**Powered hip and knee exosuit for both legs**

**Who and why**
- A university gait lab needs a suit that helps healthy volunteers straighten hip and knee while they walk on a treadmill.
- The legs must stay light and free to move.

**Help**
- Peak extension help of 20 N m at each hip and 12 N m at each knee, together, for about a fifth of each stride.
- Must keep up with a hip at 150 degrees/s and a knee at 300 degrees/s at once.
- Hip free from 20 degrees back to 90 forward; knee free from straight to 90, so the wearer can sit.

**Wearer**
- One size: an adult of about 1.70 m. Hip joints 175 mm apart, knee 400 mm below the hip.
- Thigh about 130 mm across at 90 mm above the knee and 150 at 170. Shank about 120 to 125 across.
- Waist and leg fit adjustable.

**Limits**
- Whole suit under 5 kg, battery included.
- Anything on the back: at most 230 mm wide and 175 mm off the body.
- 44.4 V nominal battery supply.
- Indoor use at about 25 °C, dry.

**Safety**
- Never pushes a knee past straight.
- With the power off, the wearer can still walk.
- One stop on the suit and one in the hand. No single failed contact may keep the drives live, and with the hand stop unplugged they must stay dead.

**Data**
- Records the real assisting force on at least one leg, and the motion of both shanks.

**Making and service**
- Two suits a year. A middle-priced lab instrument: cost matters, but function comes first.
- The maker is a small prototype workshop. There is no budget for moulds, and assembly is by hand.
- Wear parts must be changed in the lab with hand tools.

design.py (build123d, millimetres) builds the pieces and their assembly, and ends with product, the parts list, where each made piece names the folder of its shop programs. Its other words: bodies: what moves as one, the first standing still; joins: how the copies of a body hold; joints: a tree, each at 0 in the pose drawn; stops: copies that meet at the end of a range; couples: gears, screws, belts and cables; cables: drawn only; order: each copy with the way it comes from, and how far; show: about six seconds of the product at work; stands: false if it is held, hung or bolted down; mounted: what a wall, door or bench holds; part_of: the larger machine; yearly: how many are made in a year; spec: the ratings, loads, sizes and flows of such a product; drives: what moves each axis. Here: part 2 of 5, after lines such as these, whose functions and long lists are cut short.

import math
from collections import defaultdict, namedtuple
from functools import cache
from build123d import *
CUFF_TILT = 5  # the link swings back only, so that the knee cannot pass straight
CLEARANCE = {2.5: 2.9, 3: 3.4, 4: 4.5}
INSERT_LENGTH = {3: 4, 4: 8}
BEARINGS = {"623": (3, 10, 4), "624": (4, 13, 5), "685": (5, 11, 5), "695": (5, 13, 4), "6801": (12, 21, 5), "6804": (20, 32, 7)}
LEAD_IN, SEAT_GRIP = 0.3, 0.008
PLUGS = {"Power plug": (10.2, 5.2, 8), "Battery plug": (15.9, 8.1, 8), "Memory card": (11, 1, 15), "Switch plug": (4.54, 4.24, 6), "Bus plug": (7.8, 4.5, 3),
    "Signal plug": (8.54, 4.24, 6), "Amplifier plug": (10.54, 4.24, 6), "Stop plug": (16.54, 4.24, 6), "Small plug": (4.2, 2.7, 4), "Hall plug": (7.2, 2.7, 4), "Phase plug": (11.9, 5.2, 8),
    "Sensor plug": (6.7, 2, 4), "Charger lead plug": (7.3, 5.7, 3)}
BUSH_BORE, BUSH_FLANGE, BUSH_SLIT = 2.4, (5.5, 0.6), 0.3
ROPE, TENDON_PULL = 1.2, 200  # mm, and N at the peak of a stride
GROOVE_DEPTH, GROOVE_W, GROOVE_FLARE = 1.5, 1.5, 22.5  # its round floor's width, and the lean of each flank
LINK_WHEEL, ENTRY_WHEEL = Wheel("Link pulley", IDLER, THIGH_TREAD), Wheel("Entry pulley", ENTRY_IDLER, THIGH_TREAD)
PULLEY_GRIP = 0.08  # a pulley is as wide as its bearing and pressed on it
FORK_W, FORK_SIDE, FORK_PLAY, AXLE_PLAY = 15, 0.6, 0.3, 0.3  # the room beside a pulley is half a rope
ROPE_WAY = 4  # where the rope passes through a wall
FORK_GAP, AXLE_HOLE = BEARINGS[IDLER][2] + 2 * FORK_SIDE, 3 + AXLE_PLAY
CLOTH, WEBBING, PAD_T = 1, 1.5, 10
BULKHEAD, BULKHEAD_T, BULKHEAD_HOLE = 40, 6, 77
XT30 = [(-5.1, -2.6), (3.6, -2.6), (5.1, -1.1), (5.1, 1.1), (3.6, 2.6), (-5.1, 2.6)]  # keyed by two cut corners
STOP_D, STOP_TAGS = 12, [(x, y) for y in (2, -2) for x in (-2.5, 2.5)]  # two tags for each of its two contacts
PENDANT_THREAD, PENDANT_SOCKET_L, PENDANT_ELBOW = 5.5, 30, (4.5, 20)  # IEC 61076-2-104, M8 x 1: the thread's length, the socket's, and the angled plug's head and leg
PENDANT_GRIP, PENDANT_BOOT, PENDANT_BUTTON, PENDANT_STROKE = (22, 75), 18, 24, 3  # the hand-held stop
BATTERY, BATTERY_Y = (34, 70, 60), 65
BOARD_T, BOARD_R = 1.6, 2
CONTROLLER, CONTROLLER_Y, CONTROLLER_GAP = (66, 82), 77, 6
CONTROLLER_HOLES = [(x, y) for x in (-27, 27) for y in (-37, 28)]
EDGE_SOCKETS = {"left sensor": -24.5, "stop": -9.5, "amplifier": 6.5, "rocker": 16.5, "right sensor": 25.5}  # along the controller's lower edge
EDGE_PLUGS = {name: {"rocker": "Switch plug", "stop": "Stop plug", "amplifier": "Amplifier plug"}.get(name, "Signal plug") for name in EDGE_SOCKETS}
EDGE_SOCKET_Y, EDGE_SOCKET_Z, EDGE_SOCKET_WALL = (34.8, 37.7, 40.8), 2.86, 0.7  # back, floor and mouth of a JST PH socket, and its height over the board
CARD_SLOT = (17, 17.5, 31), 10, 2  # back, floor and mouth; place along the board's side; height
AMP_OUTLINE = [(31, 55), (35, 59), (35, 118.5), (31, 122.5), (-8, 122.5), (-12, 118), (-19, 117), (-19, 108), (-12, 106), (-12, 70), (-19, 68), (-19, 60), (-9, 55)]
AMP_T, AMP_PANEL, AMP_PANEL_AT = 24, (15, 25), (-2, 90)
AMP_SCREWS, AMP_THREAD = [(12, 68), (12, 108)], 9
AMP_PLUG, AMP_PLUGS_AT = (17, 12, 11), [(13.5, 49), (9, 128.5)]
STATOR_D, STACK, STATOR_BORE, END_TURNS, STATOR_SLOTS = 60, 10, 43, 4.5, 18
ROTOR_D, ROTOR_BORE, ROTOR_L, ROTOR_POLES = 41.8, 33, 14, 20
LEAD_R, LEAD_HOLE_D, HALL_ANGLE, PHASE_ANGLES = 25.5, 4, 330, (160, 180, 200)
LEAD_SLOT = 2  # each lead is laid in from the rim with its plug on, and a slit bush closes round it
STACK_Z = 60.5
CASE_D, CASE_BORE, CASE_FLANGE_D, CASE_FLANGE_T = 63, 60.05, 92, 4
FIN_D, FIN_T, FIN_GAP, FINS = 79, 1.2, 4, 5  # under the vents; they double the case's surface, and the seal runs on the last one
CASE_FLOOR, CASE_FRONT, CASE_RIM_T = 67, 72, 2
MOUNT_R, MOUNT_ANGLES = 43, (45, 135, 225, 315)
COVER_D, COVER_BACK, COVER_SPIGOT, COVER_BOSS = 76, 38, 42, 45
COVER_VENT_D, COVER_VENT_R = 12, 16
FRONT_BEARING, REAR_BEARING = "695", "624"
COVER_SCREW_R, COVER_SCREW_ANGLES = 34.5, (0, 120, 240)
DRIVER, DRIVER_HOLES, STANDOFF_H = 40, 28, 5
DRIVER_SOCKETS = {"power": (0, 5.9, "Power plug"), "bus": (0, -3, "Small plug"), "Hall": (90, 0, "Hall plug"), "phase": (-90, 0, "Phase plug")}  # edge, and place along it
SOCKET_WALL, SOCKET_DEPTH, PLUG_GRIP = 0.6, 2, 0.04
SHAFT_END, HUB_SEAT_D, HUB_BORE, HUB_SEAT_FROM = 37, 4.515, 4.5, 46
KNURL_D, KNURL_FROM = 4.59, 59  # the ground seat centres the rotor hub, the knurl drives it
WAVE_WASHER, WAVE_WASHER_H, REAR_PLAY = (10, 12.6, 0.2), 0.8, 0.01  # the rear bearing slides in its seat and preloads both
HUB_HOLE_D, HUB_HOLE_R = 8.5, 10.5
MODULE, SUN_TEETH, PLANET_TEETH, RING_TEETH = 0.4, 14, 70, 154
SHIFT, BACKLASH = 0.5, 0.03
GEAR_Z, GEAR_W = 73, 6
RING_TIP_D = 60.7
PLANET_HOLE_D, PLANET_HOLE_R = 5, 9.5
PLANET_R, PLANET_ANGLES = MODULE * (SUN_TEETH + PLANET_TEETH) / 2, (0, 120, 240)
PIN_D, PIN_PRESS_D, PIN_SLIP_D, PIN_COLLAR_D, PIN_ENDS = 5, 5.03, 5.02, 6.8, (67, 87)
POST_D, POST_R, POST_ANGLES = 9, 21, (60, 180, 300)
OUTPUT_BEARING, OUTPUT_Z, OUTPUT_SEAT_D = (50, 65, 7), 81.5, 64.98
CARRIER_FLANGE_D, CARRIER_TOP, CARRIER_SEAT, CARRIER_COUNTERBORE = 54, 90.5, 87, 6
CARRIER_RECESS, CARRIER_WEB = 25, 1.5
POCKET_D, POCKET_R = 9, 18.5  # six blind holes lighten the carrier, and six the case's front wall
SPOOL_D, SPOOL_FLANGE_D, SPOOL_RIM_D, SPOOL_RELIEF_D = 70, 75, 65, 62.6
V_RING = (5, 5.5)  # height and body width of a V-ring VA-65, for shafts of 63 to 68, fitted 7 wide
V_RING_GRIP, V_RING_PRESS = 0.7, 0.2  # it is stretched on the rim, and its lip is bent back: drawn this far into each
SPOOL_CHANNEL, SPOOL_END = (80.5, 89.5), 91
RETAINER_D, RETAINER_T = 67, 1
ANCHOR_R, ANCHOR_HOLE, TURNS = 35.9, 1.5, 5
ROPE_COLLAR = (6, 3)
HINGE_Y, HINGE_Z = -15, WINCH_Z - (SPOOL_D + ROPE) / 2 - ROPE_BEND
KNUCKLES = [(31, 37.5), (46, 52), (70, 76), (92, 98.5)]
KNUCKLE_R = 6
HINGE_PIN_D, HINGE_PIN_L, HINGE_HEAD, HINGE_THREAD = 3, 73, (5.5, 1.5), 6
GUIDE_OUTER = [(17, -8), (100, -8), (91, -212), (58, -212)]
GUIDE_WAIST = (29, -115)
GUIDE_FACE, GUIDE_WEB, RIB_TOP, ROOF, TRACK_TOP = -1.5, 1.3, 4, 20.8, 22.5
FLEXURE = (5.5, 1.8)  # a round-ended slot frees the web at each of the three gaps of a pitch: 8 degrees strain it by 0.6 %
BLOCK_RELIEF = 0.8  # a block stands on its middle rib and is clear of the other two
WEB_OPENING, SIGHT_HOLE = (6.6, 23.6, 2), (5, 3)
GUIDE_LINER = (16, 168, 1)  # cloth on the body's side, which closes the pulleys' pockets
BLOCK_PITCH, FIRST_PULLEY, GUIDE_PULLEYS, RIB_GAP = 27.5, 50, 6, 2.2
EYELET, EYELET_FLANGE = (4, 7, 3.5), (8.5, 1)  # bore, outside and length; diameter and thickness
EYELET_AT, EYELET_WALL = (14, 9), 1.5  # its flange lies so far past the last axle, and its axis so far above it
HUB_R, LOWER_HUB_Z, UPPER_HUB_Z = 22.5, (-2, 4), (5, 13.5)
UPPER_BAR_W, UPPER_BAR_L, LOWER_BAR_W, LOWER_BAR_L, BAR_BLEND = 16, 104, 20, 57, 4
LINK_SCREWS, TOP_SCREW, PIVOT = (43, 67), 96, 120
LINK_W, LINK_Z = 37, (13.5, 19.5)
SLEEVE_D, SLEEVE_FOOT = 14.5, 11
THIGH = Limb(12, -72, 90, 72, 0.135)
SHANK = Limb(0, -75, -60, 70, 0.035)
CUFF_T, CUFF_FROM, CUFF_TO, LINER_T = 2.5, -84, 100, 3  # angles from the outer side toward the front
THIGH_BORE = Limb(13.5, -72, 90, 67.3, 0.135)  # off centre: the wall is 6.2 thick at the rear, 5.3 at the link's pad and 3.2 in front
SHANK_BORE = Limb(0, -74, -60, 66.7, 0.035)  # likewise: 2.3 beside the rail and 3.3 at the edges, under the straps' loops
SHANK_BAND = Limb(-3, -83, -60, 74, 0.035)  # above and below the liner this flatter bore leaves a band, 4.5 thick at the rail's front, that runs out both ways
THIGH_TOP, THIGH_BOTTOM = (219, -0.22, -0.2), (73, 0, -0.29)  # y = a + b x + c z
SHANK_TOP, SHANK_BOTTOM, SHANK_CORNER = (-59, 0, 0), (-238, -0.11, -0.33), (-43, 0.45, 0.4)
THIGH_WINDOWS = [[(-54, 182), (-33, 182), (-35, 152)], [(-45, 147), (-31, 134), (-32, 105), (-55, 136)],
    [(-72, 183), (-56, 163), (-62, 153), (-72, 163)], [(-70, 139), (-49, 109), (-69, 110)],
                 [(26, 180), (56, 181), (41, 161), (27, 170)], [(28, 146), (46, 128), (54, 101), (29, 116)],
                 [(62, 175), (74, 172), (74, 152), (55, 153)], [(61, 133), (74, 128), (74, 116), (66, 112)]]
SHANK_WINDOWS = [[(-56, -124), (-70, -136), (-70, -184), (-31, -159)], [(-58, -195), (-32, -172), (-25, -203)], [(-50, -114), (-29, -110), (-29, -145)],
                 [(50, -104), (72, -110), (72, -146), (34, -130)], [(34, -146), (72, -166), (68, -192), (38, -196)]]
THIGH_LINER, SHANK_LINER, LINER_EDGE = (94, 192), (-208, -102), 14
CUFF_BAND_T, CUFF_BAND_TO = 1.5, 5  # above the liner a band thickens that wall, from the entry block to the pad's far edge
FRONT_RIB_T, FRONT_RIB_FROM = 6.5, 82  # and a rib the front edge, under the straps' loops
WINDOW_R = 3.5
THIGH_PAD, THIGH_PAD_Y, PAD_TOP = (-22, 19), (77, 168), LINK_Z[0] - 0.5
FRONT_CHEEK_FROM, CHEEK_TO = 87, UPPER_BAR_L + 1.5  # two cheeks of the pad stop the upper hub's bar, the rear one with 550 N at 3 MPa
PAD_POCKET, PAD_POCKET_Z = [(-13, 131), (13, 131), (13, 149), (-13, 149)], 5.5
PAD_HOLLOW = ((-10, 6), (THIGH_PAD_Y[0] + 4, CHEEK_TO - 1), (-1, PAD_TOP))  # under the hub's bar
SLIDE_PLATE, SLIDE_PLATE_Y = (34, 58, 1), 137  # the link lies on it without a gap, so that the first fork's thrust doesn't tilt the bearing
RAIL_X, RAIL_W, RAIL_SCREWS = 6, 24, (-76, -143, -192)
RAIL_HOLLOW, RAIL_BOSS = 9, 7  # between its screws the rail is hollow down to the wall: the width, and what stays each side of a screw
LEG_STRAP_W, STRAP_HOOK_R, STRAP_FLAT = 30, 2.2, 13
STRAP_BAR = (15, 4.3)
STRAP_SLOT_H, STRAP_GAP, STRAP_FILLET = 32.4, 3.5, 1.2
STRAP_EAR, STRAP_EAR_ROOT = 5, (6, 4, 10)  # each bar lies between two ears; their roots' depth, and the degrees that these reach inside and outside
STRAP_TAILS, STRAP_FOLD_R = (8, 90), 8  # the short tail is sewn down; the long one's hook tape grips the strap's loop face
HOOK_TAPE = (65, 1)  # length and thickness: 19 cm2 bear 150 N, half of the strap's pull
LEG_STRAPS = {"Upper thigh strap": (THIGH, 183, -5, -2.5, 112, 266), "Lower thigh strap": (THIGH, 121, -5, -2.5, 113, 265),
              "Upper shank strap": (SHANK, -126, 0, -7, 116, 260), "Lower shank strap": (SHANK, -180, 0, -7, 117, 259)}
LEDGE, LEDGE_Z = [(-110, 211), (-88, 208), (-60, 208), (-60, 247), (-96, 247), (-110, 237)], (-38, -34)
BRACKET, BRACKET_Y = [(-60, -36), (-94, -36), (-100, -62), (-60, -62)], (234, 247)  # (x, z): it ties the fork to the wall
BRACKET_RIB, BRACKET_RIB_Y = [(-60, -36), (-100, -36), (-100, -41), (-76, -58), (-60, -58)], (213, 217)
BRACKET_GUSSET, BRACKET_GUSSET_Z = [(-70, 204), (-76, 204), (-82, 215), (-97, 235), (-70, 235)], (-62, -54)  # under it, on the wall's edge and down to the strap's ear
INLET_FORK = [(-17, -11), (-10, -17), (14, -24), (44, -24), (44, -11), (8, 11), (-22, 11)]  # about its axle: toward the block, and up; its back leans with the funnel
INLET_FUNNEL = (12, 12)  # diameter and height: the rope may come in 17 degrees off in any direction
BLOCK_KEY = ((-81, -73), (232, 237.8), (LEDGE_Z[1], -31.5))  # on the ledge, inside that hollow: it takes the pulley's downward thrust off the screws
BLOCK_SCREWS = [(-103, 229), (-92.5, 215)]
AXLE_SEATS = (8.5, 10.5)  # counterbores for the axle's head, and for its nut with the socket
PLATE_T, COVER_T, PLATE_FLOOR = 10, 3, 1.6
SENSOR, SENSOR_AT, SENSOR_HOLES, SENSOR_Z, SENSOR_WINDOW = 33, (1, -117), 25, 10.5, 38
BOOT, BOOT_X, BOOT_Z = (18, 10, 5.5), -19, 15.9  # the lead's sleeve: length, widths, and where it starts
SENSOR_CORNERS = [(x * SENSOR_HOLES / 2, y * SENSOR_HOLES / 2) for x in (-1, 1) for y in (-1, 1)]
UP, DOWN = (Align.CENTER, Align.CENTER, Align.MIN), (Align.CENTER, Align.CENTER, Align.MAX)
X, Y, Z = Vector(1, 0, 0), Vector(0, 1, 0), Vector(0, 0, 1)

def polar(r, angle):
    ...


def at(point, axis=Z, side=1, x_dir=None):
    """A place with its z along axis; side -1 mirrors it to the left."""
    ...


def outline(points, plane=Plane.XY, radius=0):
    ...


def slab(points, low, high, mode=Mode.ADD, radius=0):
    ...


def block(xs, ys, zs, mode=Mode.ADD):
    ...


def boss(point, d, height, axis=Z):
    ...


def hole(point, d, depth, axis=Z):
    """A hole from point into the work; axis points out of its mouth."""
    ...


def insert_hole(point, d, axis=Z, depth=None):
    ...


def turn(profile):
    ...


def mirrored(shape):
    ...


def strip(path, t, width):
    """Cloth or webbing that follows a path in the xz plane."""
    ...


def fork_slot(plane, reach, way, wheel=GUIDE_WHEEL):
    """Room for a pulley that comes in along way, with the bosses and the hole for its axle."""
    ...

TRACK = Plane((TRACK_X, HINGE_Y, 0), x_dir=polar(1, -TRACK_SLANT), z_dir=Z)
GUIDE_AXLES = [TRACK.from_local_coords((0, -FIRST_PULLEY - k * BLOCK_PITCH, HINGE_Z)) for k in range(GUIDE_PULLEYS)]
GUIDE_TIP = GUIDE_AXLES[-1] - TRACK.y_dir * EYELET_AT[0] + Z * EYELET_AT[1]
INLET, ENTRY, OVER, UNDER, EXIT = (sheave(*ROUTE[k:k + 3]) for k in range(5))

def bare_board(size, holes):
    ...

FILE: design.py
@cache
def make_controller_board():
    back, floor, mouth = EDGE_SOCKET_Y
    with BuildPart() as board:
        add(bare_board(CONTROLLER, CONTROLLER_HOLES))
        for name, x in EDGE_SOCKETS.items():
            half, high = ((size - PLUG_GRIP) / 2 for size in PLUGS[EDGE_PLUGS[name]][:2])
            middle = BOARD_T + EDGE_SOCKET_Z
            block((x - half - EDGE_SOCKET_WALL, x + half + EDGE_SOCKET_WALL), (back, mouth), (BOARD_T, middle + high + EDGE_SOCKET_WALL))
            block((x - half, x + half), (floor, mouth), (middle - high, middle + high), Mode.SUBTRACT)
        (back, floor, mouth), y, high = CARD_SLOT
        half, thick = ((size - PLUG_GRIP) / 2 for size in PLUGS["Memory card"][:2])
        block((back, mouth), (y - half - 1.5, y + half + 1.5), (BOARD_T, BOARD_T + high))
        block((floor, mouth), (y - half, y + half), (BOARD_T + high / 2 - thick, BOARD_T + high / 2 + thick), Mode.SUBTRACT)
    return board.part


@cache
def make_sensor_board():
    return bare_board((SENSOR, SENSOR), SENSOR_CORNERS)


@cache
def make_battery():
    with BuildPart() as pack:
        Box(*BATTERY, align=UP)
        fillet(pack.edges().filter_by(Axis.Y), 3)
    return pack.part


@cache
def make_amplifier():
    with BuildPart() as case:
        slab(AMP_OUTLINE, 0, AMP_T, radius=2.5)
        chamfer(case.faces().sort_by(Axis.Z)[-1].edges(), 0.8)
        with Locations((*AMP_PANEL_AT, AMP_T)):
            Box(*AMP_PANEL, 0.5, align=DOWN, mode=Mode.SUBTRACT)
        for x, y in AMP_SCREWS:
            hole((x, y, 0), 3, AMP_THREAD, -Z)
    return case.part


@cache
def make_amplifier_terminal():
    with BuildPart() as plug:
        Box(*AMP_PLUG)
        for k in range(4):
            hole(((k - 1.5) * 3.8, 1, AMP_PLUG[2] / 2), 2.8, 2)  # clamp screws
            hole(((k - 1.5) * 3.8, -AMP_PLUG[1] / 2, -1), 2.4, 2, -Y)  # wire mouths
    return plug.part


@cache
def make_rocker_housing():
    with BuildPart() as housing:
        Box(21, 15, 2, align=UP)
        fillet(housing.edges().filter_by(Axis.Z), 1)
        Box(18.9, 12.7, 12.5, align=DOWN)
        for way in (1, -1):  # snap wedges
            extrude(outline([(way * 9.4, -1.6), (way * 10.15, -3.4), (way * 9.4, -8)], Plane.XZ), 2.9, both=True)
        block((-8.45, 8.45), (-5.65, 5.65), (-4.6, 2), Mode.SUBTRACT)
        hole((0, 6.1, 1), 1.3, 12.2, Y)
        for x in (0, 7):
            block((x - 0.4, x + 0.4), (-2.4, 2.4), (-20, -12.5))
    return housing.part


@cache
def make_rocker():
    with BuildPart() as rocker:
        with BuildSketch(Plane.XZ):
            Circle(8.3)
            add(outline([(0, 1.3), (8.3, 2.8), (8.3, -2), (-8.3, -2), (-8.3, 2.8)]), mode=Mode.INTERSECT)
        extrude(amount=5.5, both=True)
        boss((0, -6.05, 0), 1.2, 12.1, Y)
    return rocker.part


@cache
def make_stop_body():
    with BuildPart() as body:
        turn([(0, -2.6), (4.6, -2.6), (4.6, 1.5), (6.2, 1.5), (7, 0.7), (7, 0), (STOP_D / 2, 0), (STOP_D / 2, -12), (5, -12), (5, -18), (0, -18)])
        with Locations(*[(x, y, -18) for x, y in STOP_TAGS]):
            Box(0.5, 2.2, 5, align=DOWN)
    return body.part


@cache
def make_stop_button():
    with BuildPart() as button:
        turn([(0, -1), (4.5, -1), (4.5, 1.5), (4.2, 1.8), (0, 1.8)])
    return button.part


@cache
def make_stop_nut():
    with BuildPart() as nut:
        with BuildSketch():
            RegularPolygon(7, 6, major_radius=False)
            Circle(STOP_D / 2, mode=Mode.SUBTRACT)
        extrude(amount=3)
    return nut.part


@cache
def make_pendant_socket():
    end = PENDANT_SOCKET_L
    with BuildPart() as socket:
        turn([(0, 0), (3, 0), (4, 9), (5.5, 11), (5.5, end - 8.5), (4.8, end - 8.5), (4.8, end - 7.5), (5.5, end - 7.5), (5.5, end), (0, end)])
        hole((0, 0, end), 8, PENDANT_THREAD + 1)
    return socket.part


@cache
def make_pendant_plug():
    """Its thread points to -z, and its lead leaves toward x."""
    head, leg = PENDANT_ELBOW
    with BuildPart() as plug:
        Cylinder(5, 2 * head, align=UP)
        fillet(plug.edges().sort_by(Axis.Z)[-1], 2)
        Cylinder(4, PENDANT_THREAD, align=DOWN)
        with Locations(at((0, 0, head), X)):
            Cone(4, 2.5, leg, align=UP)
    return plug.part


@cache
def make_pendant_grip():
    r, length = PENDANT_GRIP[0] / 2, PENDANT_GRIP[1]
    with BuildPart() as grip:
        turn([(0, 0), (3, 0), (4, PENDANT_BOOT - 2), (r - 3, PENDANT_BOOT), (r, PENDANT_BOOT + 8), (r, length), (0, length)])
        hole((0, 0, length), 10.2, 3 * PENDANT_STROKE)
        hole((0, 0, 0), 3.2, PENDANT_BOOT, -Z)
    return grip.part


@cache
def make_pendant_button():
    r = PENDANT_BUTTON / 2
    with BuildPart() as button:
        with BuildSketch(Plane.XZ):
            with BuildLine():
                rim = Polyline((0, PENDANT_STROKE + 7), (0, -2 * PENDANT_STROKE), (5, -2 * PENDANT_STROKE), (5, PENDANT_STROKE), (r, PENDANT_STROKE), (r, PENDANT_STROKE + 4))
                TangentArc(rim @ 0, rim @ 1, tangent=(1, 0))
            make_face()
        revolve(axis=Axis.Z)
    return button.part


@cache
def make_charge_plug():
    with BuildPart() as plug:
        slab(XT30, 0, 12.4)
        for x in (-2.5, 2.5):
            hole((x, 0, 12.4), 2, 6)
    return plug.part


@cache
def make_plug(name):
    width, height, length = PLUGS[name]
    with BuildPart() as plug:
        Box(width, height, length, align=UP)
        chamfer(plug.edges().filter_by(Axis.Z).group_by(Axis.X)[-1], height / 4)  # its key
    return plug.part


@cache
def make_lead_bush():
    with BuildPart() as bush:
        Cylinder(BUSH_FLANGE[0] / 2, BUSH_FLANGE[1], align=UP)
        Cylinder(LEAD_HOLE_D / 2 + 0.02, COVER_SPIGOT - COVER_BACK, align=DOWN)
        hole((0, 0, 1), BUSH_BORE, 6)
        Box(BUSH_FLANGE[0], BUSH_SLIT, 12, align=(Align.MIN, Align.CENTER, Align.CENTER), mode=Mode.SUBTRACT)
    return bush.part


@cache
def make_cable_tie(bundle, width):
    with BuildPart() as tie:
        Cylinder(bundle / 2 + 1.2, width)
        Cylinder(bundle / 2, width, mode=Mode.SUBTRACT)
        block((bundle / 2 + 0.2, bundle / 2 + 4.2), (-2.5, 2.5), (-width / 2, width / 2))
    return tie.part


@cache
def make_lead_boot():
    """It runs from the plug toward -x, about the lead's axis."""
    length, wide, narrow = BOOT
    under = PLATE_T + COVER_T - BOOT_Z
    with BuildPart() as boot:
        slab([(0, -wide / 2), (0, wide / 2), (-length, narrow / 2), (-length, -narrow / 2)], under, 2.6)
        fillet(boot.faces().sort_by(Axis.Z)[-1].edges().filter_by(lambda edge: edge.length > wide), 1.8)
        hole((0, 0, 0), 3.4, length, X)
        block((-6, 0), (-2.2, 2.2), (under, 0), Mode.SUBTRACT)
    return boot.part


# ---------------------------------------------------------------- winch

def gear_points(teeth, shift, root, tip, thinner, steps):
    """For each tooth, the points of one involute flank from root to tip, and of the other back down."""
    pitch = MODULE * teeth / 2
    base, involute = pitch * math.cos(math.radians(20)), lambda a: math.tan(a) - a
    half = (MODULE * (math.pi / 2 + 2 * shift * math.tan(math.radians(20))) - thinner) / (2 * pitch) + involute(math.radians(20))
    radii = [root + (tip - root) * k / steps for k in range(steps + 1)]
    flank = [(r, math.degrees(half - involute(math.acos(min(base / r, 1))))) for r in radii]
    return [([polar(r, k * 360 / teeth - a) for r, a in flank], [polar(r, k * 360 / teeth + a) for r, a in flank[::-1]]) for k in range(teeth)]


def tip_d(teeth, shift):
    return MODULE * (teeth + 2 + 2 * shift)


def spur_gear(teeth, shift, z):
    tip = tip_d(teeth, shift) / 2
    flanks = gear_points(teeth, shift, tip - 2.25 * MODULE, tip, BACKLASH, 2)
    with BuildSketch(Plane.XY.offset(z)) as sketch:
        with BuildLine():
            for (rise, fall), (following, _) in zip(flanks, flanks[1:] + flanks[:1]):
                ThreePointArc(*rise)
                Line(rise[-1], fall[0])
                ThreePointArc(*fall)
                Line(fall[-1], following[0])
        make_face()
    return sketch.sketch


RING_ROOT_D = MODULE * (RING_TEETH + 2.5 - 2 * SHIFT)
RING_GAPS = [p for rise, fall in gear_points(RING_TEETH, -SHIFT, RING_TIP_D / 2, RING_ROOT_D / 2, -2 * BACKLASH, 1) for p in rise + fall]
OUTPUT_TOP = OUTPUT_Z + OUTPUT_BEARING[2]
FRONT_SEAT, REAR_SEAT = CASE_FLOOR + BEARINGS[FRONT_BEARING][2], COVER_BOSS - BEARINGS[REAR_BEARING][2]
FRONT_JOURNAL, REAR_JOURNAL = BEARINGS[FRONT_BEARING][0] / 2, BEARINGS[REAR_BEARING][0] / 2
ROTOR_Z = STACK_Z - (STACK + ROTOR_L) / 2
PLANET_LIP, SUN_TOP = GEAR_Z + BEARINGS["685"][2], GEAR_Z + GEAR_W + 0.5


def seat_r(bearing):
    """The radius of a bore that grips a bearing's outer ring."""
    return (BEARINGS[bearing][1] - SEAT_GRIP) / 2


def lead_in(r, z, along, out=1):
    """A chamfered corner at (r, z): first the point on the face, then the one on the round; along is the way into the piece."""
    return [(r + out * LEAD_IN, z), (r, z + along * LEAD_IN)]


# Turned profiles as (radius, z): OUTSIDE and INSIDE both run toward +z
CASE_OUTSIDE = [*lead_in(CASE_FLANGE_D / 2, BULKHEAD, 1, -1), (CASE_FLANGE_D / 2, BULKHEAD + CASE_RIM_T),
    (FIN_D / 2, BULKHEAD + CASE_RIM_T), (FIN_D / 2, CASE_FRONT)]
FIN_FACES = [CASE_FRONT - k * (FIN_T + FIN_GAP) for k in range(FINS)]
FIN_GROOVES = [(face - FIN_T, following) for face, following in zip(FIN_FACES, [*FIN_FACES[1:], BULKHEAD + CASE_FLANGE_T])]
CASE_INSIDE = [*lead_in(CASE_BORE / 2, BULKHEAD, 1), (CASE_BORE / 2, STACK_Z), (29, STACK_Z), (29, CASE_FLOOR),
    *lead_in(seat_r(FRONT_BEARING), CASE_FLOOR, 1), (seat_r(FRONT_BEARING), FRONT_SEAT), (5.5, FRONT_SEAT), (5.5, CASE_FRONT)]
COVER_OUTSIDE = [(COVER_D / 2, COVER_BACK), (COVER_D / 2, BULKHEAD), (STATOR_D / 2, BULKHEAD),
    *lead_in(STATOR_D / 2, COVER_SPIGOT, -1, -1)[::-1], (9, COVER_SPIGOT), (9, COVER_BOSS)]
REAR_R, REAR_FLOOR = (BEARINGS[REAR_BEARING][1] + REAR_PLAY) / 2, REAR_SEAT - WAVE_WASHER_H
COVER_INSIDE = [(4.5, COVER_BACK), (4.5, REAR_FLOOR), (REAR_R, REAR_FLOOR), *lead_in(REAR_R, COVER_BOSS, -1)[::-1]]
HUB_OUTSIDE = [(3.5, COVER_BOSS), (3.5, COVER_BOSS + 0.5), (6, COVER_BOSS + 0.5), (6, ROTOR_Z),
    *lead_in((ROTOR_BORE - 0.03) / 2, ROTOR_Z, 1, -1), ((ROTOR_BORE - 0.03) / 2, ROTOR_Z + ROTOR_L),
               (18, ROTOR_Z + ROTOR_L), (18, ROTOR_Z + ROTOR_L + 1.5), (4, ROTOR_Z + ROTOR_L + 1.5), (4, CASE_FLOOR)]
SHAFT_OUTSIDE = [*lead_in(REAR_JOURNAL, SHAFT_END, 1, -1), (REAR_JOURNAL, HUB_SEAT_FROM), (HUB_SEAT_D / 2, HUB_SEAT_FROM + 0.5),
    (HUB_SEAT_D / 2, KNURL_FROM - LEAD_IN), (KNURL_D / 2, KNURL_FROM),
                 (KNURL_D / 2, CASE_FLOOR), (FRONT_JOURNAL, CASE_FLOOR + LEAD_IN), (FRONT_JOURNAL, FRONT_SEAT)]
PLANET_INSIDE = [*lead_in(seat_r("685"), GEAR_Z, 1), (seat_r("685"), PLANET_LIP), (4.5, PLANET_LIP), (4.5, GEAR_Z + GEAR_W)]
PIN_OUTSIDE = [*lead_in(PIN_PRESS_D / 2, PIN_ENDS[0], 1, -1), (PIN_PRESS_D / 2, CASE_FRONT), (PIN_COLLAR_D / 2, CASE_FRONT),
    (PIN_COLLAR_D / 2, GEAR_Z), (PIN_D / 2, GEAR_Z), *lead_in(PIN_D / 2, PIN_ENDS[1], -1, -1)[::-1]]
CARRIER_OUTSIDE = [*lead_in(OUTPUT_BEARING[0] / 2, OUTPUT_Z, 1, -1), (OUTPUT_BEARING[0] / 2, OUTPUT_TOP),
    (CARRIER_FLANGE_D / 2, OUTPUT_TOP), (CARRIER_FLANGE_D / 2, CARRIER_TOP)]
SPOOL_OUTSIDE = [(SPOOL_RIM_D / 2, GEAR_Z), (SPOOL_RIM_D / 2, GEAR_Z + GEAR_W), (SPOOL_FLANGE_D / 2, GEAR_Z + GEAR_W),
    (SPOOL_FLANGE_D / 2, SPOOL_CHANNEL[0]), (SPOOL_D / 2, SPOOL_CHANNEL[0]),
                 (SPOOL_D / 2, SPOOL_CHANNEL[1]), (SPOOL_FLANGE_D / 2, SPOOL_CHANNEL[1]), (SPOOL_FLANGE_D / 2, SPOOL_END)]
SPOOL_INSIDE = [(RING_TIP_D / 2, GEAR_Z), (RING_TIP_D / 2, GEAR_Z + GEAR_W), (SPOOL_RELIEF_D / 2, GEAR_Z + GEAR_W), (SPOOL_RELIEF_D / 2, OUTPUT_Z),
    (OUTPUT_SEAT_D / 2, OUTPUT_Z), *lead_in(OUTPUT_SEAT_D / 2, SPOOL_END, -1)[::-1]]
DRIVER_POSTS = [(x * DRIVER_HOLES / 2, y * DRIVER_HOLES / 2) for x in (-1, 1) for y in (-1, 1)]
LEAD_ANGLES = (HALL_ANGLE, *PHASE_ANGLES)
LEAD_HOLES = [polar(LEAD_R, a) for a in LEAD_ANGLES]
PLANET_PLACES, POST_PLACES = [polar(PLANET_R, a) for a in PLANET_ANGLES], [polar(POST_R, a) for a in POST_ANGLES]
MOUNT_HOLES, COVER_HOLES = [polar(MOUNT_R, a) for a in MOUNT_ANGLES], [polar(COVER_SCREW_R, a) for a in COVER_SCREW_ANGLES]
HUB_HOLES = [polar(HUB_HOLE_R, a) for a in range(0, 360, 60)]
PLANET_HOLES = [polar(PLANET_HOLE_R, a) for a in range(0, 360, 40)]
COVER_VENTS = [polar(COVER_VENT_R, a) for a in range(0, 360, 90)]
WINCH_POCKETS = [polar(POCKET_R, a) for a in range(30, 360, 60)]


def bored(outside, d):
    return [*outside, (d / 2, outside[-1][1]), (d / 2, outside[0][1])]


@cache
def make_motor_case():
    with BuildPart() as case:
        turn(CASE_OUTSIDE + CASE_INSIDE[::-1])
        for a, b in FIN_GROOVES:
            revolve(outline([(CASE_D / 2, a), (FIN_D / 2, a), (FIN_D / 2, b), (CASE_D / 2, b)], Plane.XZ), Axis.Z, mode=Mode.SUBTRACT)
        for places, d, top in ((PLANET_PLACES, PIN_D, CASE_FRONT), (POST_PLACES, 3, CASE_FRONT),
            (MOUNT_HOLES, CLEARANCE[3], BULKHEAD + CASE_RIM_T), (COVER_HOLES, 2.5, BULKHEAD + CASE_FLANGE_T)):
            for x, y in places:
                hole((x, y, top), d, CASE_FRONT - CASE_FLOOR)
        for x, y in WINCH_POCKETS:
            hole((x, y, CASE_FRONT), POCKET_D, CASE_FRONT - CASE_FLOOR - CARRIER_WEB)
    return case.part


@cache
def make_motor_cover():
    with BuildPart() as cover:
        turn(COVER_OUTSIDE + COVER_INSIDE[::-1])
        for places, d in ((COVER_HOLES, CLEARANCE[2.5]), (DRIVER_POSTS, 2.5), (LEAD_HOLES, LEAD_HOLE_D), (COVER_VENTS, COVER_VENT_D)):
            for x, y in places:
                hole((x, y, COVER_BOSS), d, COVER_BOSS - COVER_BACK)
        with Locations(*[Rot(0, 0, angle) * Pos(LEAD_R, 0, COVER_BACK) for angle in LEAD_ANGLES]):
            Box(COVER_D / 2, LEAD_SLOT, COVER_SPIGOT - COVER_BACK, align=(Align.MIN, Align.CENTER, Align.MIN), mode=Mode.SUBTRACT)
    return cover.part


@cache
def make_rotor_hub():
    with BuildPart() as hub:
        turn(bored(HUB_OUTSIDE, HUB_BORE))
        for x, y in HUB_HOLES:
            hole((x, y, CASE_FLOOR), HUB_HOLE_D, CASE_FLOOR - COVER_BOSS)
    return hub.part


@cache
def make_sun_shaft():
    with BuildPart() as shaft:
        turn(bored(SHAFT_OUTSIDE, 0))
        extrude(spur_gear(SUN_TEETH, SHIFT, FRONT_SEAT), SUN_TOP - FRONT_SEAT, dir=Z)
    return shaft.part


@cache
def make_planet():
    with BuildPart() as planet:
        extrude(spur_gear(PLANET_TEETH, -SHIFT, GEAR_Z), GEAR_W, dir=Z)
        revolve(outline(bored(PLANET_INSIDE, 0), Plane.XZ), Axis.Z, mode=Mode.SUBTRACT)
        for x, y in PLANET_HOLES:
            hole((x, y, GEAR_Z + GEAR_W), PLANET_HOLE_D, GEAR_W)
    return planet.part


@cache
def make_planet_pin():
    with BuildPart() as pin:
        turn(bored(PIN_OUTSIDE, 0))
    return pin.part


SPACER_TOP = OUTPUT_Z - 0.1  # the posts alone set the carrier's height
PLANET_SPACER_OUTSIDE, PLANET_SPACER_BORE = [(PIN_COLLAR_D / 2, PLANET_LIP), (PIN_COLLAR_D / 2, SPACER_TOP)], 5.1
POST_OUTSIDE = [*lead_in(POST_D / 2, CASE_FRONT, 1, -1), (POST_D / 2, OUTPUT_Z)]

@cache
def make_planet_spacer():
    with BuildPart() as spacer:
        turn(bored(PLANET_SPACER_OUTSIDE, PLANET_SPACER_BORE))
    return spacer.part


@cache
def make_carrier_post():
    with BuildPart() as post:
        turn(bored(POST_OUTSIDE, CLEARANCE[3]))
    return post.part


@cache
def make_carrier():
    with BuildPart() as carrier:
        turn(bored(CARRIER_OUTSIDE, 0))
        hole((0, 0, CARRIER_TOP), CARRIER_RECESS, CARRIER_TOP - OUTPUT_Z - CARRIER_WEB)
        for x, y in WINCH_POCKETS:
            hole((x, y, CARRIER_TOP), POCKET_D, CARRIER_TOP - OUTPUT_Z - CARRIER_WEB)
        for x, y in PLANET_PLACES:
            hole((x, y, CARRIER_TOP), PIN_SLIP_D, CARRIER_TOP - OUTPUT_Z)
        for x, y in POST_PLACES:
            hole((x, y, CARRIER_TOP), CLEARANCE[3], CARRIER_TOP - OUTPUT_Z)
            hole((x, y, CARRIER_TOP), CARRIER_COUNTERBORE, CARRIER_TOP - CARRIER_SEAT)
    return carrier.part


@cache
def make_spool():
    with BuildPart() as spool:
        turn(SPOOL_OUTSIDE + SPOOL_INSIDE[::-1])
        slab(RING_GAPS, GEAR_Z, GEAR_Z + GEAR_W, Mode.SUBTRACT)
        hole((0, 0, OUTPUT_TOP + RETAINER_T), RETAINER_D, RETAINER_T)
        hole((ANCHOR_R, 0, SPOOL_END), ANCHOR_HOLE, SPOOL_END - SPOOL_CHANNEL[1])
    return spool.part


@cache
def make_gear_seal():
    """The body turns with the spool, against its flange; the lip lies on the case."""
    (high, body), back, lip = V_RING, GEAR_Z + GEAR_W, CASE_FRONT - V_RING_PRESS
    bore, rim = SPOOL_RIM_D / 2 - V_RING_GRIP, SPOOL_RIM_D / 2 + high
    with BuildPart() as seal:
        turn([(bore, back), (rim, back), (rim, back - body + 1.5), (rim - high + 1, back - body + 0.8), (rim, lip + 1), (rim, lip), (bore, back - body)])
    return seal.part


@cache
def make_retaining_ring():
    with BuildPart() as ring:
        Cylinder(RETAINER_D / 2 - 0.05, RETAINER_T - 0.2, align=UP)
        hole((0, 0, RETAINER_T), RETAINER_D - 6, RETAINER_T)
        block((0, RETAINER_D), (-4, 4), (0, RETAINER_T), Mode.SUBTRACT)
    return ring.part


def output_ring(inside, outside):
    with BuildPart() as ring:
        with BuildSketch(Plane.XZ) as section:
            with Locations(((inside + outside) / 4, OUTPUT_BEARING[2] / 2)):
                Rectangle((outside - inside) / 2, OUTPUT_BEARING[2])
            chamfer(section.vertices(), LEAD_IN)
        revolve(axis=Axis.Z)
    return ring.part


@cache
def make_output_inner_ring():
    return output_ring(OUTPUT_BEARING[0], 55.2)


@cache
def make_output_outer_ring():
    with BuildPart() as ring:
        add(output_ring(59.8, OUTPUT_BEARING[1]))
        turn([(27.7, 1), (30.2, 1), (30.2, 6), (27.7, 6)])
    return ring.part


@cache
def make_stator():
    with BuildPart() as stack:
        Cylinder(STATOR_D / 2, STACK, align=UP)
        hole((0, 0, STACK), STATOR_BORE, STACK)
        with PolarLocations(STATOR_BORE / 2, STATOR_SLOTS):
            Box(2.4, 1.2, STACK, align=UP, mode=Mode.SUBTRACT)
    return stack.part


@cache
def make_windings():
    inner, outer = STATOR_BORE / 2 + 1.3, STATOR_D / 2 - 1.8
    with BuildPart() as windings:
        for z, way in ((0, -1), (STACK, 1)):
            turn([(r, z + way * h) for r, h in ((inner, 0), (outer, 0), (outer, 3.2), (outer - 1.3, END_TURNS), (inner + 1.3, END_TURNS), (inner, 3.2))])
            with Locations((0, 0, z + way * END_TURNS)):
                with PolarLocations(LEAD_R, STATOR_SLOTS):
                    Box(8, 0.9, 6.5, mode=Mode.SUBTRACT)
    return windings.part


@cache
def make_hall_board():
    with BuildPart() as board:
        with BuildSketch(Plane.XY.offset(STACK + END_TURNS)):
            Circle(LEAD_R + 2)
            Circle(STATOR_BORE / 2 + 0.4, mode=Mode.SUBTRACT)
            Rectangle(STATOR_D, STATOR_D, align=(Align.MAX, Align.CENTER), mode=Mode.SUBTRACT)
        extrude(amount=1.2)
        with Locations((0, 0, STACK + 0.2)):
            with PolarLocations(STATOR_BORE / 2 + 0.65, 3, -12, 36):
                Box(1, 2.8, END_TURNS, align=UP)
    return board.part


@cache
def make_rotor():
    with BuildPart() as rotor:
        Cylinder(ROTOR_D / 2, ROTOR_L, align=UP)
        hole((0, 0, ROTOR_L), ROTOR_BORE, ROTOR_L)
        with PolarLocations(ROTOR_D / 2, ROTOR_POLES):
            Box(4.8, 0.5, ROTOR_L, align=UP, mode=Mode.SUBTRACT)
    return rotor.part


@cache
def make_encoder_magnet():
    with BuildPart() as magnet:
        Cylinder(REAR_JOURNAL, 2, align=UP)
    return magnet.part


@cache
def make_standoff():
    with BuildPart() as standoff:
        with BuildSketch():
            RegularPolygon(2.5, 6, major_radius=False)
        extrude(amount=STANDOFF_H)
        hole((0, 0, STANDOFF_H), 2.5, 4)
        boss((0, 0, 0), 2.5, 6, -Z)
    return standoff.part


@cache
def make_motor_driver():
    with BuildPart() as board:
        with BuildSketch():
            RectangleRounded(DRIVER, DRIVER, 4)
            with Locations(*DRIVER_POSTS):
                Circle(1.35, mode=Mode.SUBTRACT)
        extrude(amount=BOARD_T)
        Box(5, 4, 1, align=DOWN)  # encoder chip, facing the magnet
        with Locations((0, 0, BOARD_T)):
            with Locations((-5, 0)):
                with GridLocations(7, 6.5, 2, 3):
                    Box(6, 5, 1, align=UP)  # three half bridges
            with Locations((6.5, -4.5)):
                Box(7, 7, 1.2, align=UP)  # controller and gate driver
            with Locations((-16, -4), (-16, 4)):
                Cylinder(3.2, 7, align=UP)  # bus capacitors
            with Locations((6.5, 5)):
                Box(6, 6, 3, align=UP)  # the logic supply's choke
            for edge, along, plug in DRIVER_SOCKETS.values():
                width, height, _ = PLUGS[plug]
                with Locations(Rot(0, 0, edge) * Pos(DRIVER / 2, along, SOCKET_WALL + height / 2)):
                    Box(8, width + 2 * SOCKET_WALL, height + 2 * SOCKET_WALL, align=(Align.MAX, Align.CENTER, Align.CENTER))
                    Box(2 * SOCKET_DEPTH, width - PLUG_GRIP, height - PLUG_GRIP, mode=Mode.SUBTRACT)
    return board.part


@cache
def make_tendon_turns(d):
    with BuildPart() as turns:
        with BuildSketch(Plane.XZ):
            with Locations(*[((SPOOL_D + d) / 2, SPOOL_CHANNEL[1] - d / 2 - k * (d - 0.05)) for k in range(TURNS)]):
                Circle(d / 2)
        revolve(axis=Axis.Z)
        boss((ANCHOR_R, 0, SPOOL_CHANNEL[1] - 0.8), ROPE, SPOOL_END - SPOOL_CHANNEL[1] + 3.8)
    return turns.part


@cache
def make_rope_stop():
    d, width = ROPE_COLLAR
    with BuildPart() as stop:
        Cylinder(d / 2, width, align=UP)
        hole((0, 0, width), ROPE + 0.1, width)
        hole((-d / 2, 0, width / 2), 2, d / 2, -X)  # its set screw faces the spool's middle
    return stop.part


# ---------------------------------------------------------------- guides and pulleys

def pulley_inside(bearing):
    """The bore from the top face down."""
    _, outside, width = BEARINGS[bearing]
    seat = (outside - PULLEY_GRIP) / 2
    return [*lead_in(seat, width / 2, -1), (seat, -width / 2)]


@cache
def make_pulley(wheel):
    inside, rim = pulley_inside(wheel.bearing), wheel.tread / 2 + GROOVE_DEPTH
    centre = Vector((wheel.tread + GROOVE_W) / 2, 0)  # of the groove's floor, as (radius, z)
    floor = [centre + Vector(polar(GROOVE_W / 2, angle)) for angle in (90 + GROOVE_FLARE, 180, -90 - GROOVE_FLARE)]
    mouth = floor[0].Y + (rim - floor[0].X) * math.tan(math.radians(GROOVE_FLARE))
    with BuildPart() as pulley:
        with BuildSketch(Plane.XZ):
            with BuildLine():
                Polyline(floor[0], (rim, mouth), (rim, inside[0][1]), *inside, (rim, inside[-1][1]), (rim, -mouth), floor[-1])
                ThreePointArc(*floor)
            make_face()
        revolve(axis=Axis.Z)
    return pulley.part


@cache
def make_tip_eyelet():
    """Its bore is one polished arc from face to face."""
    (bore, outside, length), (flange, flange_t) = EYELET, EYELET_FLANGE
    mouths = [(outside / 2 - 0.7, -length), (outside / 2 - 0.7, flange_t)]
    with BuildPart() as eyelet:
        with BuildSketch(Plane.XZ):
            with BuildLine():
                Polyline(mouths[0], (outside / 2, -length), (outside / 2, 0), (flange / 2, 0), (flange / 2, flange_t), mouths[1])
                ThreePointArc(mouths[0], (bore / 2, (flange_t - length) / 2), mouths[1])
            make_face()
        revolve(axis=Axis.Z)
    return eyelet.part


@cache
def make_hinge_pin():
    with BuildPart() as pin:
        Cylinder(HINGE_HEAD[0] / 2, HINGE_HEAD[1], align=UP)
        Cylinder(HINGE_PIN_D / 2, HINGE_PIN_L, align=DOWN)
    return pin.part


@cache
def make_right_guide():
    rib_pitch, length = BLOCK_PITCH / 3, BLOCK_PITCH - RIB_GAP
    first_gap, web_top = -FIRST_PULLEY + BLOCK_PITCH / 2 + 2 * rib_pitch, GUIDE_FACE + GUIDE_WEB
    gaps, blocks = [first_gap - k * rib_pitch for k in range(3 * GUIDE_PULLEYS + 2)], [-FIRST_PULLEY - k * BLOCK_PITCH for k in range(GUIDE_PULLEYS)]
    free_ribs = [y + way * rib_pitch for y in blocks for way in (1, -1)][:-1]  # the tip's block takes the rope's side pull on two ribs
    with BuildPart() as guide:
        with BuildSketch(Plane.XY.offset(GUIDE_FACE)):
            with BuildLine():
                Polyline(*GUIDE_OUTER)
                ThreePointArc(GUIDE_OUTER[-1], GUIDE_WAIST, GUIDE_OUTER[0])
            make_face()
        extrude(amount=RIB_TOP - GUIDE_FACE, dir=Z)
        with BuildSketch(Plane(TRACK.origin, TRACK.y_dir, TRACK.x_dir)):  # the web bends between the ribs
            with Locations(*[(y, web_top + FLEXURE[1] / 2) for y in gaps]):
                SlotOverall(*FLEXURE)
                Rectangle(RIB_GAP, RIB_TOP + 2, align=(Align.CENTER, Align.MIN))
        extrude(amount=100, both=True, mode=Mode.SUBTRACT)
        with Locations(TRACK):
            with Locations(*[(0, y, web_top) for y in free_ribs]):
                Box(FORK_W + 2 * BLOCK_RELIEF, rib_pitch, RIB_TOP + 2, align=UP, mode=Mode.SUBTRACT)
            with Locations(*[(0, y, web_top + FLEXURE[1]) for y in blocks]):
                Box(FORK_W, length, TRACK_TOP - web_top - FLEXURE[1], align=UP)
            with Locations((0, first_gap - rib_pitch, web_top + FLEXURE[1])):  # the first block only leads the rope
                Box(FORK_W, 2 * rib_pitch - RIB_GAP, TRACK_TOP - web_top - FLEXURE[1], align=UP)
            with Locations((0, -110, RIB_TOP)):
                Box(FORK_GAP, 200, ROOF - RIB_TOP, align=UP, mode=Mode.SUBTRACT)
        with BuildSketch(TRACK.offset(GUIDE_FACE)):
            with Locations(*[(0, y) for y in blocks]):
                RectangleRounded(*WEB_OPENING)
        extrude(amount=GUIDE_WEB + FLEXURE[1], mode=Mode.SUBTRACT)
        gusset = Plane(TRACK.from_local_coords((0, first_gap - 1.5 * rib_pitch, 0)), TRACK.x_dir, -TRACK.y_dir)
        extrude(outline([(-FORK_W / 2 + 1, RIB_TOP - 1), (-FORK_W / 2 + 1, TRACK_TOP - 2), (-34, RIB_TOP - 1)], gusset), 2, both=True)
        with Locations(at(GUIDE_TIP, -TRACK.y_dir, x_dir=TRACK.x_dir)):
            Box(FORK_W, EYELET[1] + 2 * EYELET_WALL, EYELET[2], align=DOWN)
        hole(GUIDE_TIP, EYELET[1] + 0.2, EYELET[2], -TRACK.y_dir)
        for axle in GUIDE_AXLES:
            with Locations(at(axle, x_dir=TRACK.x_dir)):
                Box(*SIGHT_HOLE, TRACK_TOP, align=UP, mode=Mode.SUBTRACT)
            fork_slot(Plane(axle, z_dir=TRACK.x_dir), 15, -Z)
        for a, b in KNUCKLES:
            boss((a, HINGE_Y, HINGE_Z), 2 * KNUCKLE_R, b - a, X)
            block((a, b), (HINGE_Y - KNUCKLE_R + 1, HINGE_Y + KNUCKLE_R - 1), (0, HINGE_Z))
        for (_, a), (b, _), reach in zip(KNUCKLES[::2], KNUCKLES[1::2], (8, 12)):
            block((a, b), (HINGE_Y - reach, 0), (GUIDE_FACE, RIB_TOP), Mode.SUBTRACT)
        hole((100, HINGE_Y, HINGE_Z), AXLE_HOLE, 100, X)
    return guide.part


@cache
def make_left_guide():
    return mirrored(make_right_guide())


@cache
def make_guide_liner():
    with BuildPart() as liner:
        with BuildSketch():
            RectangleRounded(*GUIDE_LINER[:2], 3)
        extrude(amount=GUIDE_LINER[2])
    return liner.part


# ---------------------------------------------------------------- cuffs

def cuff_r(cone, y):
    return cone.r + cone.slope * (y - cone.y)


def on_cuff(cone, angle, y, beyond=0):
    z, x = polar(cuff_r(cone, y) + beyond, angle)
    return Vector(cone.x + x, y, cone.z + z)


def limb_room(cone, beyond, ys=(-260, 290)):
    """The cone that a cuff lies on, as a solid."""
    with BuildPart() as room:
        revolve(outline([(cone.x, ys[0]), *((cone.x + cuff_r(cone, y) + beyond, y) for y in ys), (cone.x, ys[1])], Plane.XY.offset(cone.z)), Axis((cone.x, 0, cone.z), Y))
    return room.part


def cuff_shell(cone, ys, depths=(0, 3 * CUFF_T), angles=(CUFF_FROM, CUFF_TO)):
    """The wall, by default with stock on its inside, which the limb's room takes off together with the pads."""
    outward = on_cuff(cone, angles[0], 0) - Vector(cone.x, 0, cone.z)
    wall = [(cuff_r(cone, y) - t, y) for y, t in zip((*ys, *ys[::-1]), (depths[0], depths[0], depths[1], depths[1]))]
    revolve(outline(wall, Plane((cone.x, 0, cone.z), x_dir=outward, z_dir=outward.cross(Y))), Axis((cone.x, 0, cone.z), Y), angles[1] - angles[0])


def trim(edge, keep):
    split(bisect_by=Plane((0, edge[0], 0), z_dir=(-edge[1], 1, -edge[2])), keep=keep)


def cuff_windows(cone, windows):
    for corners in windows:
        middle = sum(angle for angle, _ in corners) / len(corners)
        z, x = polar(1, middle)
        plane = Plane((cone.x, 0, cone.z), x_dir=(z, 0, -x), z_dir=(x, 0, z))
        extrude(outline([(polar(cuff_r(cone, y), angle - middle)[1], y) for angle, y in corners], plane, WINDOW_R), 120, dir=plane.z_dir, mode=Mode.SUBTRACT)


def strap_loop(cone, y, bar, edge, way):
    """A lug on the cuff's edge. Its slot leaves a bar between two ears, and every corner in the slot is filleted.

    bar is the plane through the bar's middle, with x along the strap's pull and y outward; way leads from the edge into the wall."""
    (deep, thick), (root, inside, outside), half = STRAP_BAR, STRAP_EAR_ROOT, STRAP_SLOT_H / 2
    end, side = deep / 2 + WEBBING, thick / 2 + WEBBING
    sections = []
    for dy in (-half - STRAP_EAR, half + STRAP_EAR):
        wall = [on_cuff(cone, edge + way * along, y + dy, -depth) for along, depth in ((0, root), (inside, CUFF_T - 0.5), (outside, 1.5))]
        ear = [bar.from_local_coords(p) for p in ((-end, side), (end - 2, side), (end, side - 2), (end, 2 - side), (end - 2, -side))]
        sections.append(outline([(p.X, p.Z) for p in wall + ear], Plane.XZ.offset(-y - dy)))
    lip = bar.to_local_coords(on_cuff(cone, edge, y + half))
    lip = (min(lip.X, -deep / 2 - STRAP_GAP) if lip.Y > -side else lip.X, lip.Y)
    with BuildPart() as slot:
        with BuildSketch(bar):
            add(outline([lip, (lip[0], -40), (40, -40), (40, 40), (-50, 40), (-50, lip[1])], radius=STRAP_FILLET))
            SlotOverall(deep, thick, mode=Mode.SUBTRACT)
        extrude(amount=half, both=True)
        fillet(slot.faces().filter_by(Axis.Y).edges(), STRAP_FILLET)
    with BuildPart() as lug:
        loft(sections, ruled=True)
        add(slot.part, mode=Mode.SUBTRACT)
    return lug.part


def strap_loops(cone):
    """One at each edge of the cuff, for each of its straps."""
    for _, y, shift, beyond, start, end in (s for s in LEG_STRAPS.values() if s[0] == cone):
        for angle, way, edge in ((start, -1, CUFF_TO), (end, 1, CUFF_FROM)):
            z, x = polar(1, angle)
            out, away = Vector(x, 0, z), Vector(z, 0, -x) * -way
            middle = on_cuff(cone, angle, y, beyond + WEBBING + STRAP_HOOK_R) + X * shift - away * (STRAP_FLAT - (STRAP_BAR[0] - STRAP_BAR[1]) / 2)
            add(strap_loop(cone, y, Plane(middle, x_dir=away, z_dir=away.cross(out)), edge, way))


def entry_bracket():
    """The ledge for the entry block, and the inlet's fork behind the thigh."""
    fork = Plane(INLET.plane.origin, x_dir=INLET.way_out, z_dir=INLET.way_out.cross(Y))
    with BuildPart() as bracket:
        slab(LEDGE, *LEDGE_Z, radius=2)
        for corners, (low, high) in ((BRACKET, BRACKET_Y), (BRACKET_RIB, BRACKET_RIB_Y)):
            extrude(outline(corners, Plane.XZ.offset(-low)), high - low, dir=Y)
        extrude(outline(INLET_FORK, fork, 4), FORK_W / 2, both=True)
        for x, y in BLOCK_SCREWS:
            boss((x, y, LEDGE_Z[1]), 10, INSERT_LENGTH[4] + 4, -Z)
        slab(BRACKET_GUSSET, *BRACKET_GUSSET_Z)
        split(bisect_by=Plane.XY.offset(LEDGE_Z[1]), keep=Keep.BOTTOM)
        block(*BLOCK_KEY)
        add(limb_room(THIGH, -1), mode=Mode.SUBTRACT)
        with Locations(at(INLET.arrives, Y)):
            Cone(2.5, INLET_FUNNEL[0] / 2, INLET_FUNNEL[1], align=UP, mode=Mode.SUBTRACT)
        fork_slot(INLET.plane, 20, Y, ENTRY_WHEEL)
        hole(ENTRY.arrives, ROPE_WAY, (ENTRY.arrives - INLET.leaves).length, ENTRY.way_in)
        for x, y in BLOCK_SCREWS:
            insert_hole((x, y, LEDGE_Z[1]), 4)
    return bracket.part


@cache
def make_right_thigh_cuff():
    with BuildPart() as cuff:
        cuff_shell(THIGH, (60, 260))
        trim(THIGH_BOTTOM, Keep.TOP)
        cuff_windows(THIGH, THIGH_WINDOWS)
        block(THIGH_PAD, THIGH_PAD_Y, (-15, PAD_TOP))
        tilt = math.radians(CUFF_TILT)
        rear_cheek = [(-UPPER_BAR_W / 2 / math.cos(tilt) - (PIVOT - y) * math.tan(tilt), y) for y in (CHEEK_TO, THIGH_PAD_Y[0] - 1)]
        front_cheek = [(THIGH_PAD[1], THIGH_PAD_Y[0] - 1), (THIGH_PAD[1], FRONT_CHEEK_FROM), (UPPER_BAR_W / 2, FRONT_CHEEK_FROM), (UPPER_BAR_W / 2, CHEEK_TO)]
        slab(rear_cheek + front_cheek, UPPER_HUB_Z[0] - 0.5, PAD_TOP, Mode.SUBTRACT)
        with BuildSketch(Plane.XY.offset(LINK_Z[0] - SLIDE_PLATE[2])):
            with Locations((0, SLIDE_PLATE_Y)):
                RectangleRounded(SLIDE_PLATE[0] + 0.4, SLIDE_PLATE[1] + 0.4, 3)
        extrude(amount=SLIDE_PLATE[2], mode=Mode.SUBTRACT)
        slab(PAD_POCKET, PAD_POCKET_Z, LINK_Z[0], Mode.SUBTRACT, 3)
        block(*PAD_HOLLOW, Mode.SUBTRACT)
        boss((0, PIVOT, LINK_Z[0] - SLIDE_PLATE[2]), SLEEVE_D, LINK_Z[1] - BEARINGS["6801"][2] - LINK_Z[0] + SLIDE_PLATE[2])
        add(limb_room(THIGH_BORE, 0), mode=Mode.SUBTRACT)
        cuff_shell(THIGH_BORE, (THIGH_LINER[1] + 0.5, 260), (-1, CUFF_BAND_T), (CUFF_FROM + 2, CUFF_BAND_TO))
        rib = [[on_cuff(THIGH, angle, y, -depth) for angle, depth in ((FRONT_RIB_FROM, 2), (CUFF_TO, 2), (CUFF_TO, FRONT_RIB_T))] for y in (90, 230)]
        loft([outline([(p.X, p.Z) for p in corners], Plane.XZ.offset(-corners[0].Y)) for corners in rib], ruled=True)
        trim(THIGH_BOTTOM, Keep.TOP)
        trim(THIGH_TOP, Keep.BOTTOM)
        strap_loops(THIGH)
        add(entry_bracket())
        hole((0, PIVOT, LINK_Z[1]), BEARINGS["6801"][0] + 0.1, LINK_Z[1] - SLEEVE_FOOT + 0.3)
        insert_hole((0, PIVOT, SLEEVE_FOOT - 0.3), 4, depth=8.5)
    return cuff.part


@cache
def make_left_thigh_cuff():
    return mirrored(make_right_thigh_cuff())


@cache
def make_slide_plate():
    with BuildPart() as plate:
        with BuildSketch():
            with Locations((0, SLIDE_PLATE_Y)):
                RectangleRounded(*SLIDE_PLATE[:2], 3)
            with Locations((0, PIVOT)):
                Circle(SLEEVE_D / 2 + 0.3, mode=Mode.SUBTRACT)
            add(outline(PAD_POCKET, radius=3), mode=Mode.SUBTRACT)
        extrude(amount=SLIDE_PLATE[2])
    return plate.part


@cache
def make_right_shank_cuff():
    with BuildPart() as cuff:
        cuff_shell(SHANK, (-250, -50))
        block((RAIL_X - RAIL_W / 2, RAIL_X + RAIL_W / 2), (-250, -50), (-16, 0))
        for way in (-1, 1):  # grooves along the rail
            block((RAIL_X + way * 6.5, RAIL_X + way * 9.5), (-250, -50), (-3, 0), Mode.SUBTRACT)
        for upper, lower in zip(RAIL_SCREWS, RAIL_SCREWS[1:]):
            floor = [(y, on_cuff(SHANK, 0, y).Z) for y in (upper - RAIL_BOSS, lower + RAIL_BOSS)]
            hollow = outline([*floor, (floor[1][0], 0), (floor[0][0], 0)], Plane.YZ.offset(RAIL_X))
            extrude(hollow, RAIL_HOLLOW / 2, both=True, mode=Mode.SUBTRACT)
        trim(SHANK_TOP, Keep.BOTTOM)
        trim(SHANK_CORNER, Keep.BOTTOM)
        trim(SHANK_BOTTOM, Keep.TOP)
        cuff_windows(SHANK, SHANK_WINDOWS)
        add(limb_room(SHANK_BORE, 0) & limb_room(SHANK_BAND, 0), mode=Mode.SUBTRACT)
        add(limb_room(SHANK_BORE, 0, (SHANK_LINER[0] - 0.5, SHANK_LINER[1] + 0.5)), mode=Mode.SUBTRACT)
        strap_loops(SHANK)
        for y in RAIL_SCREWS:
            insert_hole((RAIL_X, y, 0), 4, depth=16)
    return cuff.part


@cache
def make_left_shank_cuff():
    return mirrored(make_right_shank_cuff())


def liner(bore, ys):
    with BuildPart() as pad:
        add(limb_room(bore, 0, ys))
        add(limb_room(bore, -LINER_T), mode=Mode.SUBTRACT)
        split(bisect_by=Plane.XY.offset(bore.z + LINER_EDGE))
    return pad.part


@cache
def make_thigh_liner():
    return liner(THIGH_BORE._replace(x=0), THIGH_LINER)


@cache
def make_shank_liner():
    return liner(SHANK_BORE, SHANK_LINER)


def strap_r(name):
    cone, y, _, beyond, _, _ = LEG_STRAPS[name]
    return cuff_r(cone, y) + beyond


def strap_end(r, tail, gap):
    """The end goes round its bar, and two folds bring it down on the strap again, gap above it."""
    fold, lie = STRAP_FOLD_R, r + WEBBING + gap
    a, b, c = r + WEBBING + 2 * STRAP_HOOK_R - fold, lie + fold, 2 * fold
    down, level = (math.degrees(math.acos((p * p + c * c - q * q) / (2 * p * c))) for p, q in ((a, b), (b, a)))
    return [STRAP_FLAT, (-180, STRAP_HOOK_R), STRAP_FLAT, (down - 180, fold), (level, fold - WEBBING), (-math.degrees(tail / lie), lie), 6]


def leg_strap_path(name):
    r, (start, end) = strap_r(name), LEG_STRAPS[name][-2:]
    return [*strap_end(r, STRAP_TAILS[0], 0.2)[::-1], (end - start, r), *strap_end(r, STRAP_TAILS[1], HOOK_TAPE[1])]


def hook_tape_path(cone):
    """It follows the mean curve of the cuff's two straps."""
    r = sum(strap_r(name) for name, strap in LEG_STRAPS.items() if strap[0] == cone) / 2 + WEBBING
    return [1, *[(-math.degrees((HOOK_TAPE[0] / 2 - 1) / r), r)] * 2, 1]


@cache
def make_hook_tape(cone):
    return strip(hook_tape_path(cone), HOOK_TAPE[1], LEG_STRAP_W)


@cache
def make_leg_strap(name):
    return strip(leg_strap_path(name), WEBBING, LEG_STRAP_W)


# ---------------------------------------------------------------- thigh link and entry block

def axle_seats(plane):
    """Counterbores for an axle's head and nut."""
    rearward = plane.z_dir * math.copysign(1, -plane.z_dir.X)
    for axis, d in zip((rearward, -rearward), AXLE_SEATS):
        hole(plane.origin + axis * (FORK_W / 2 + 25), d, 25, axis)
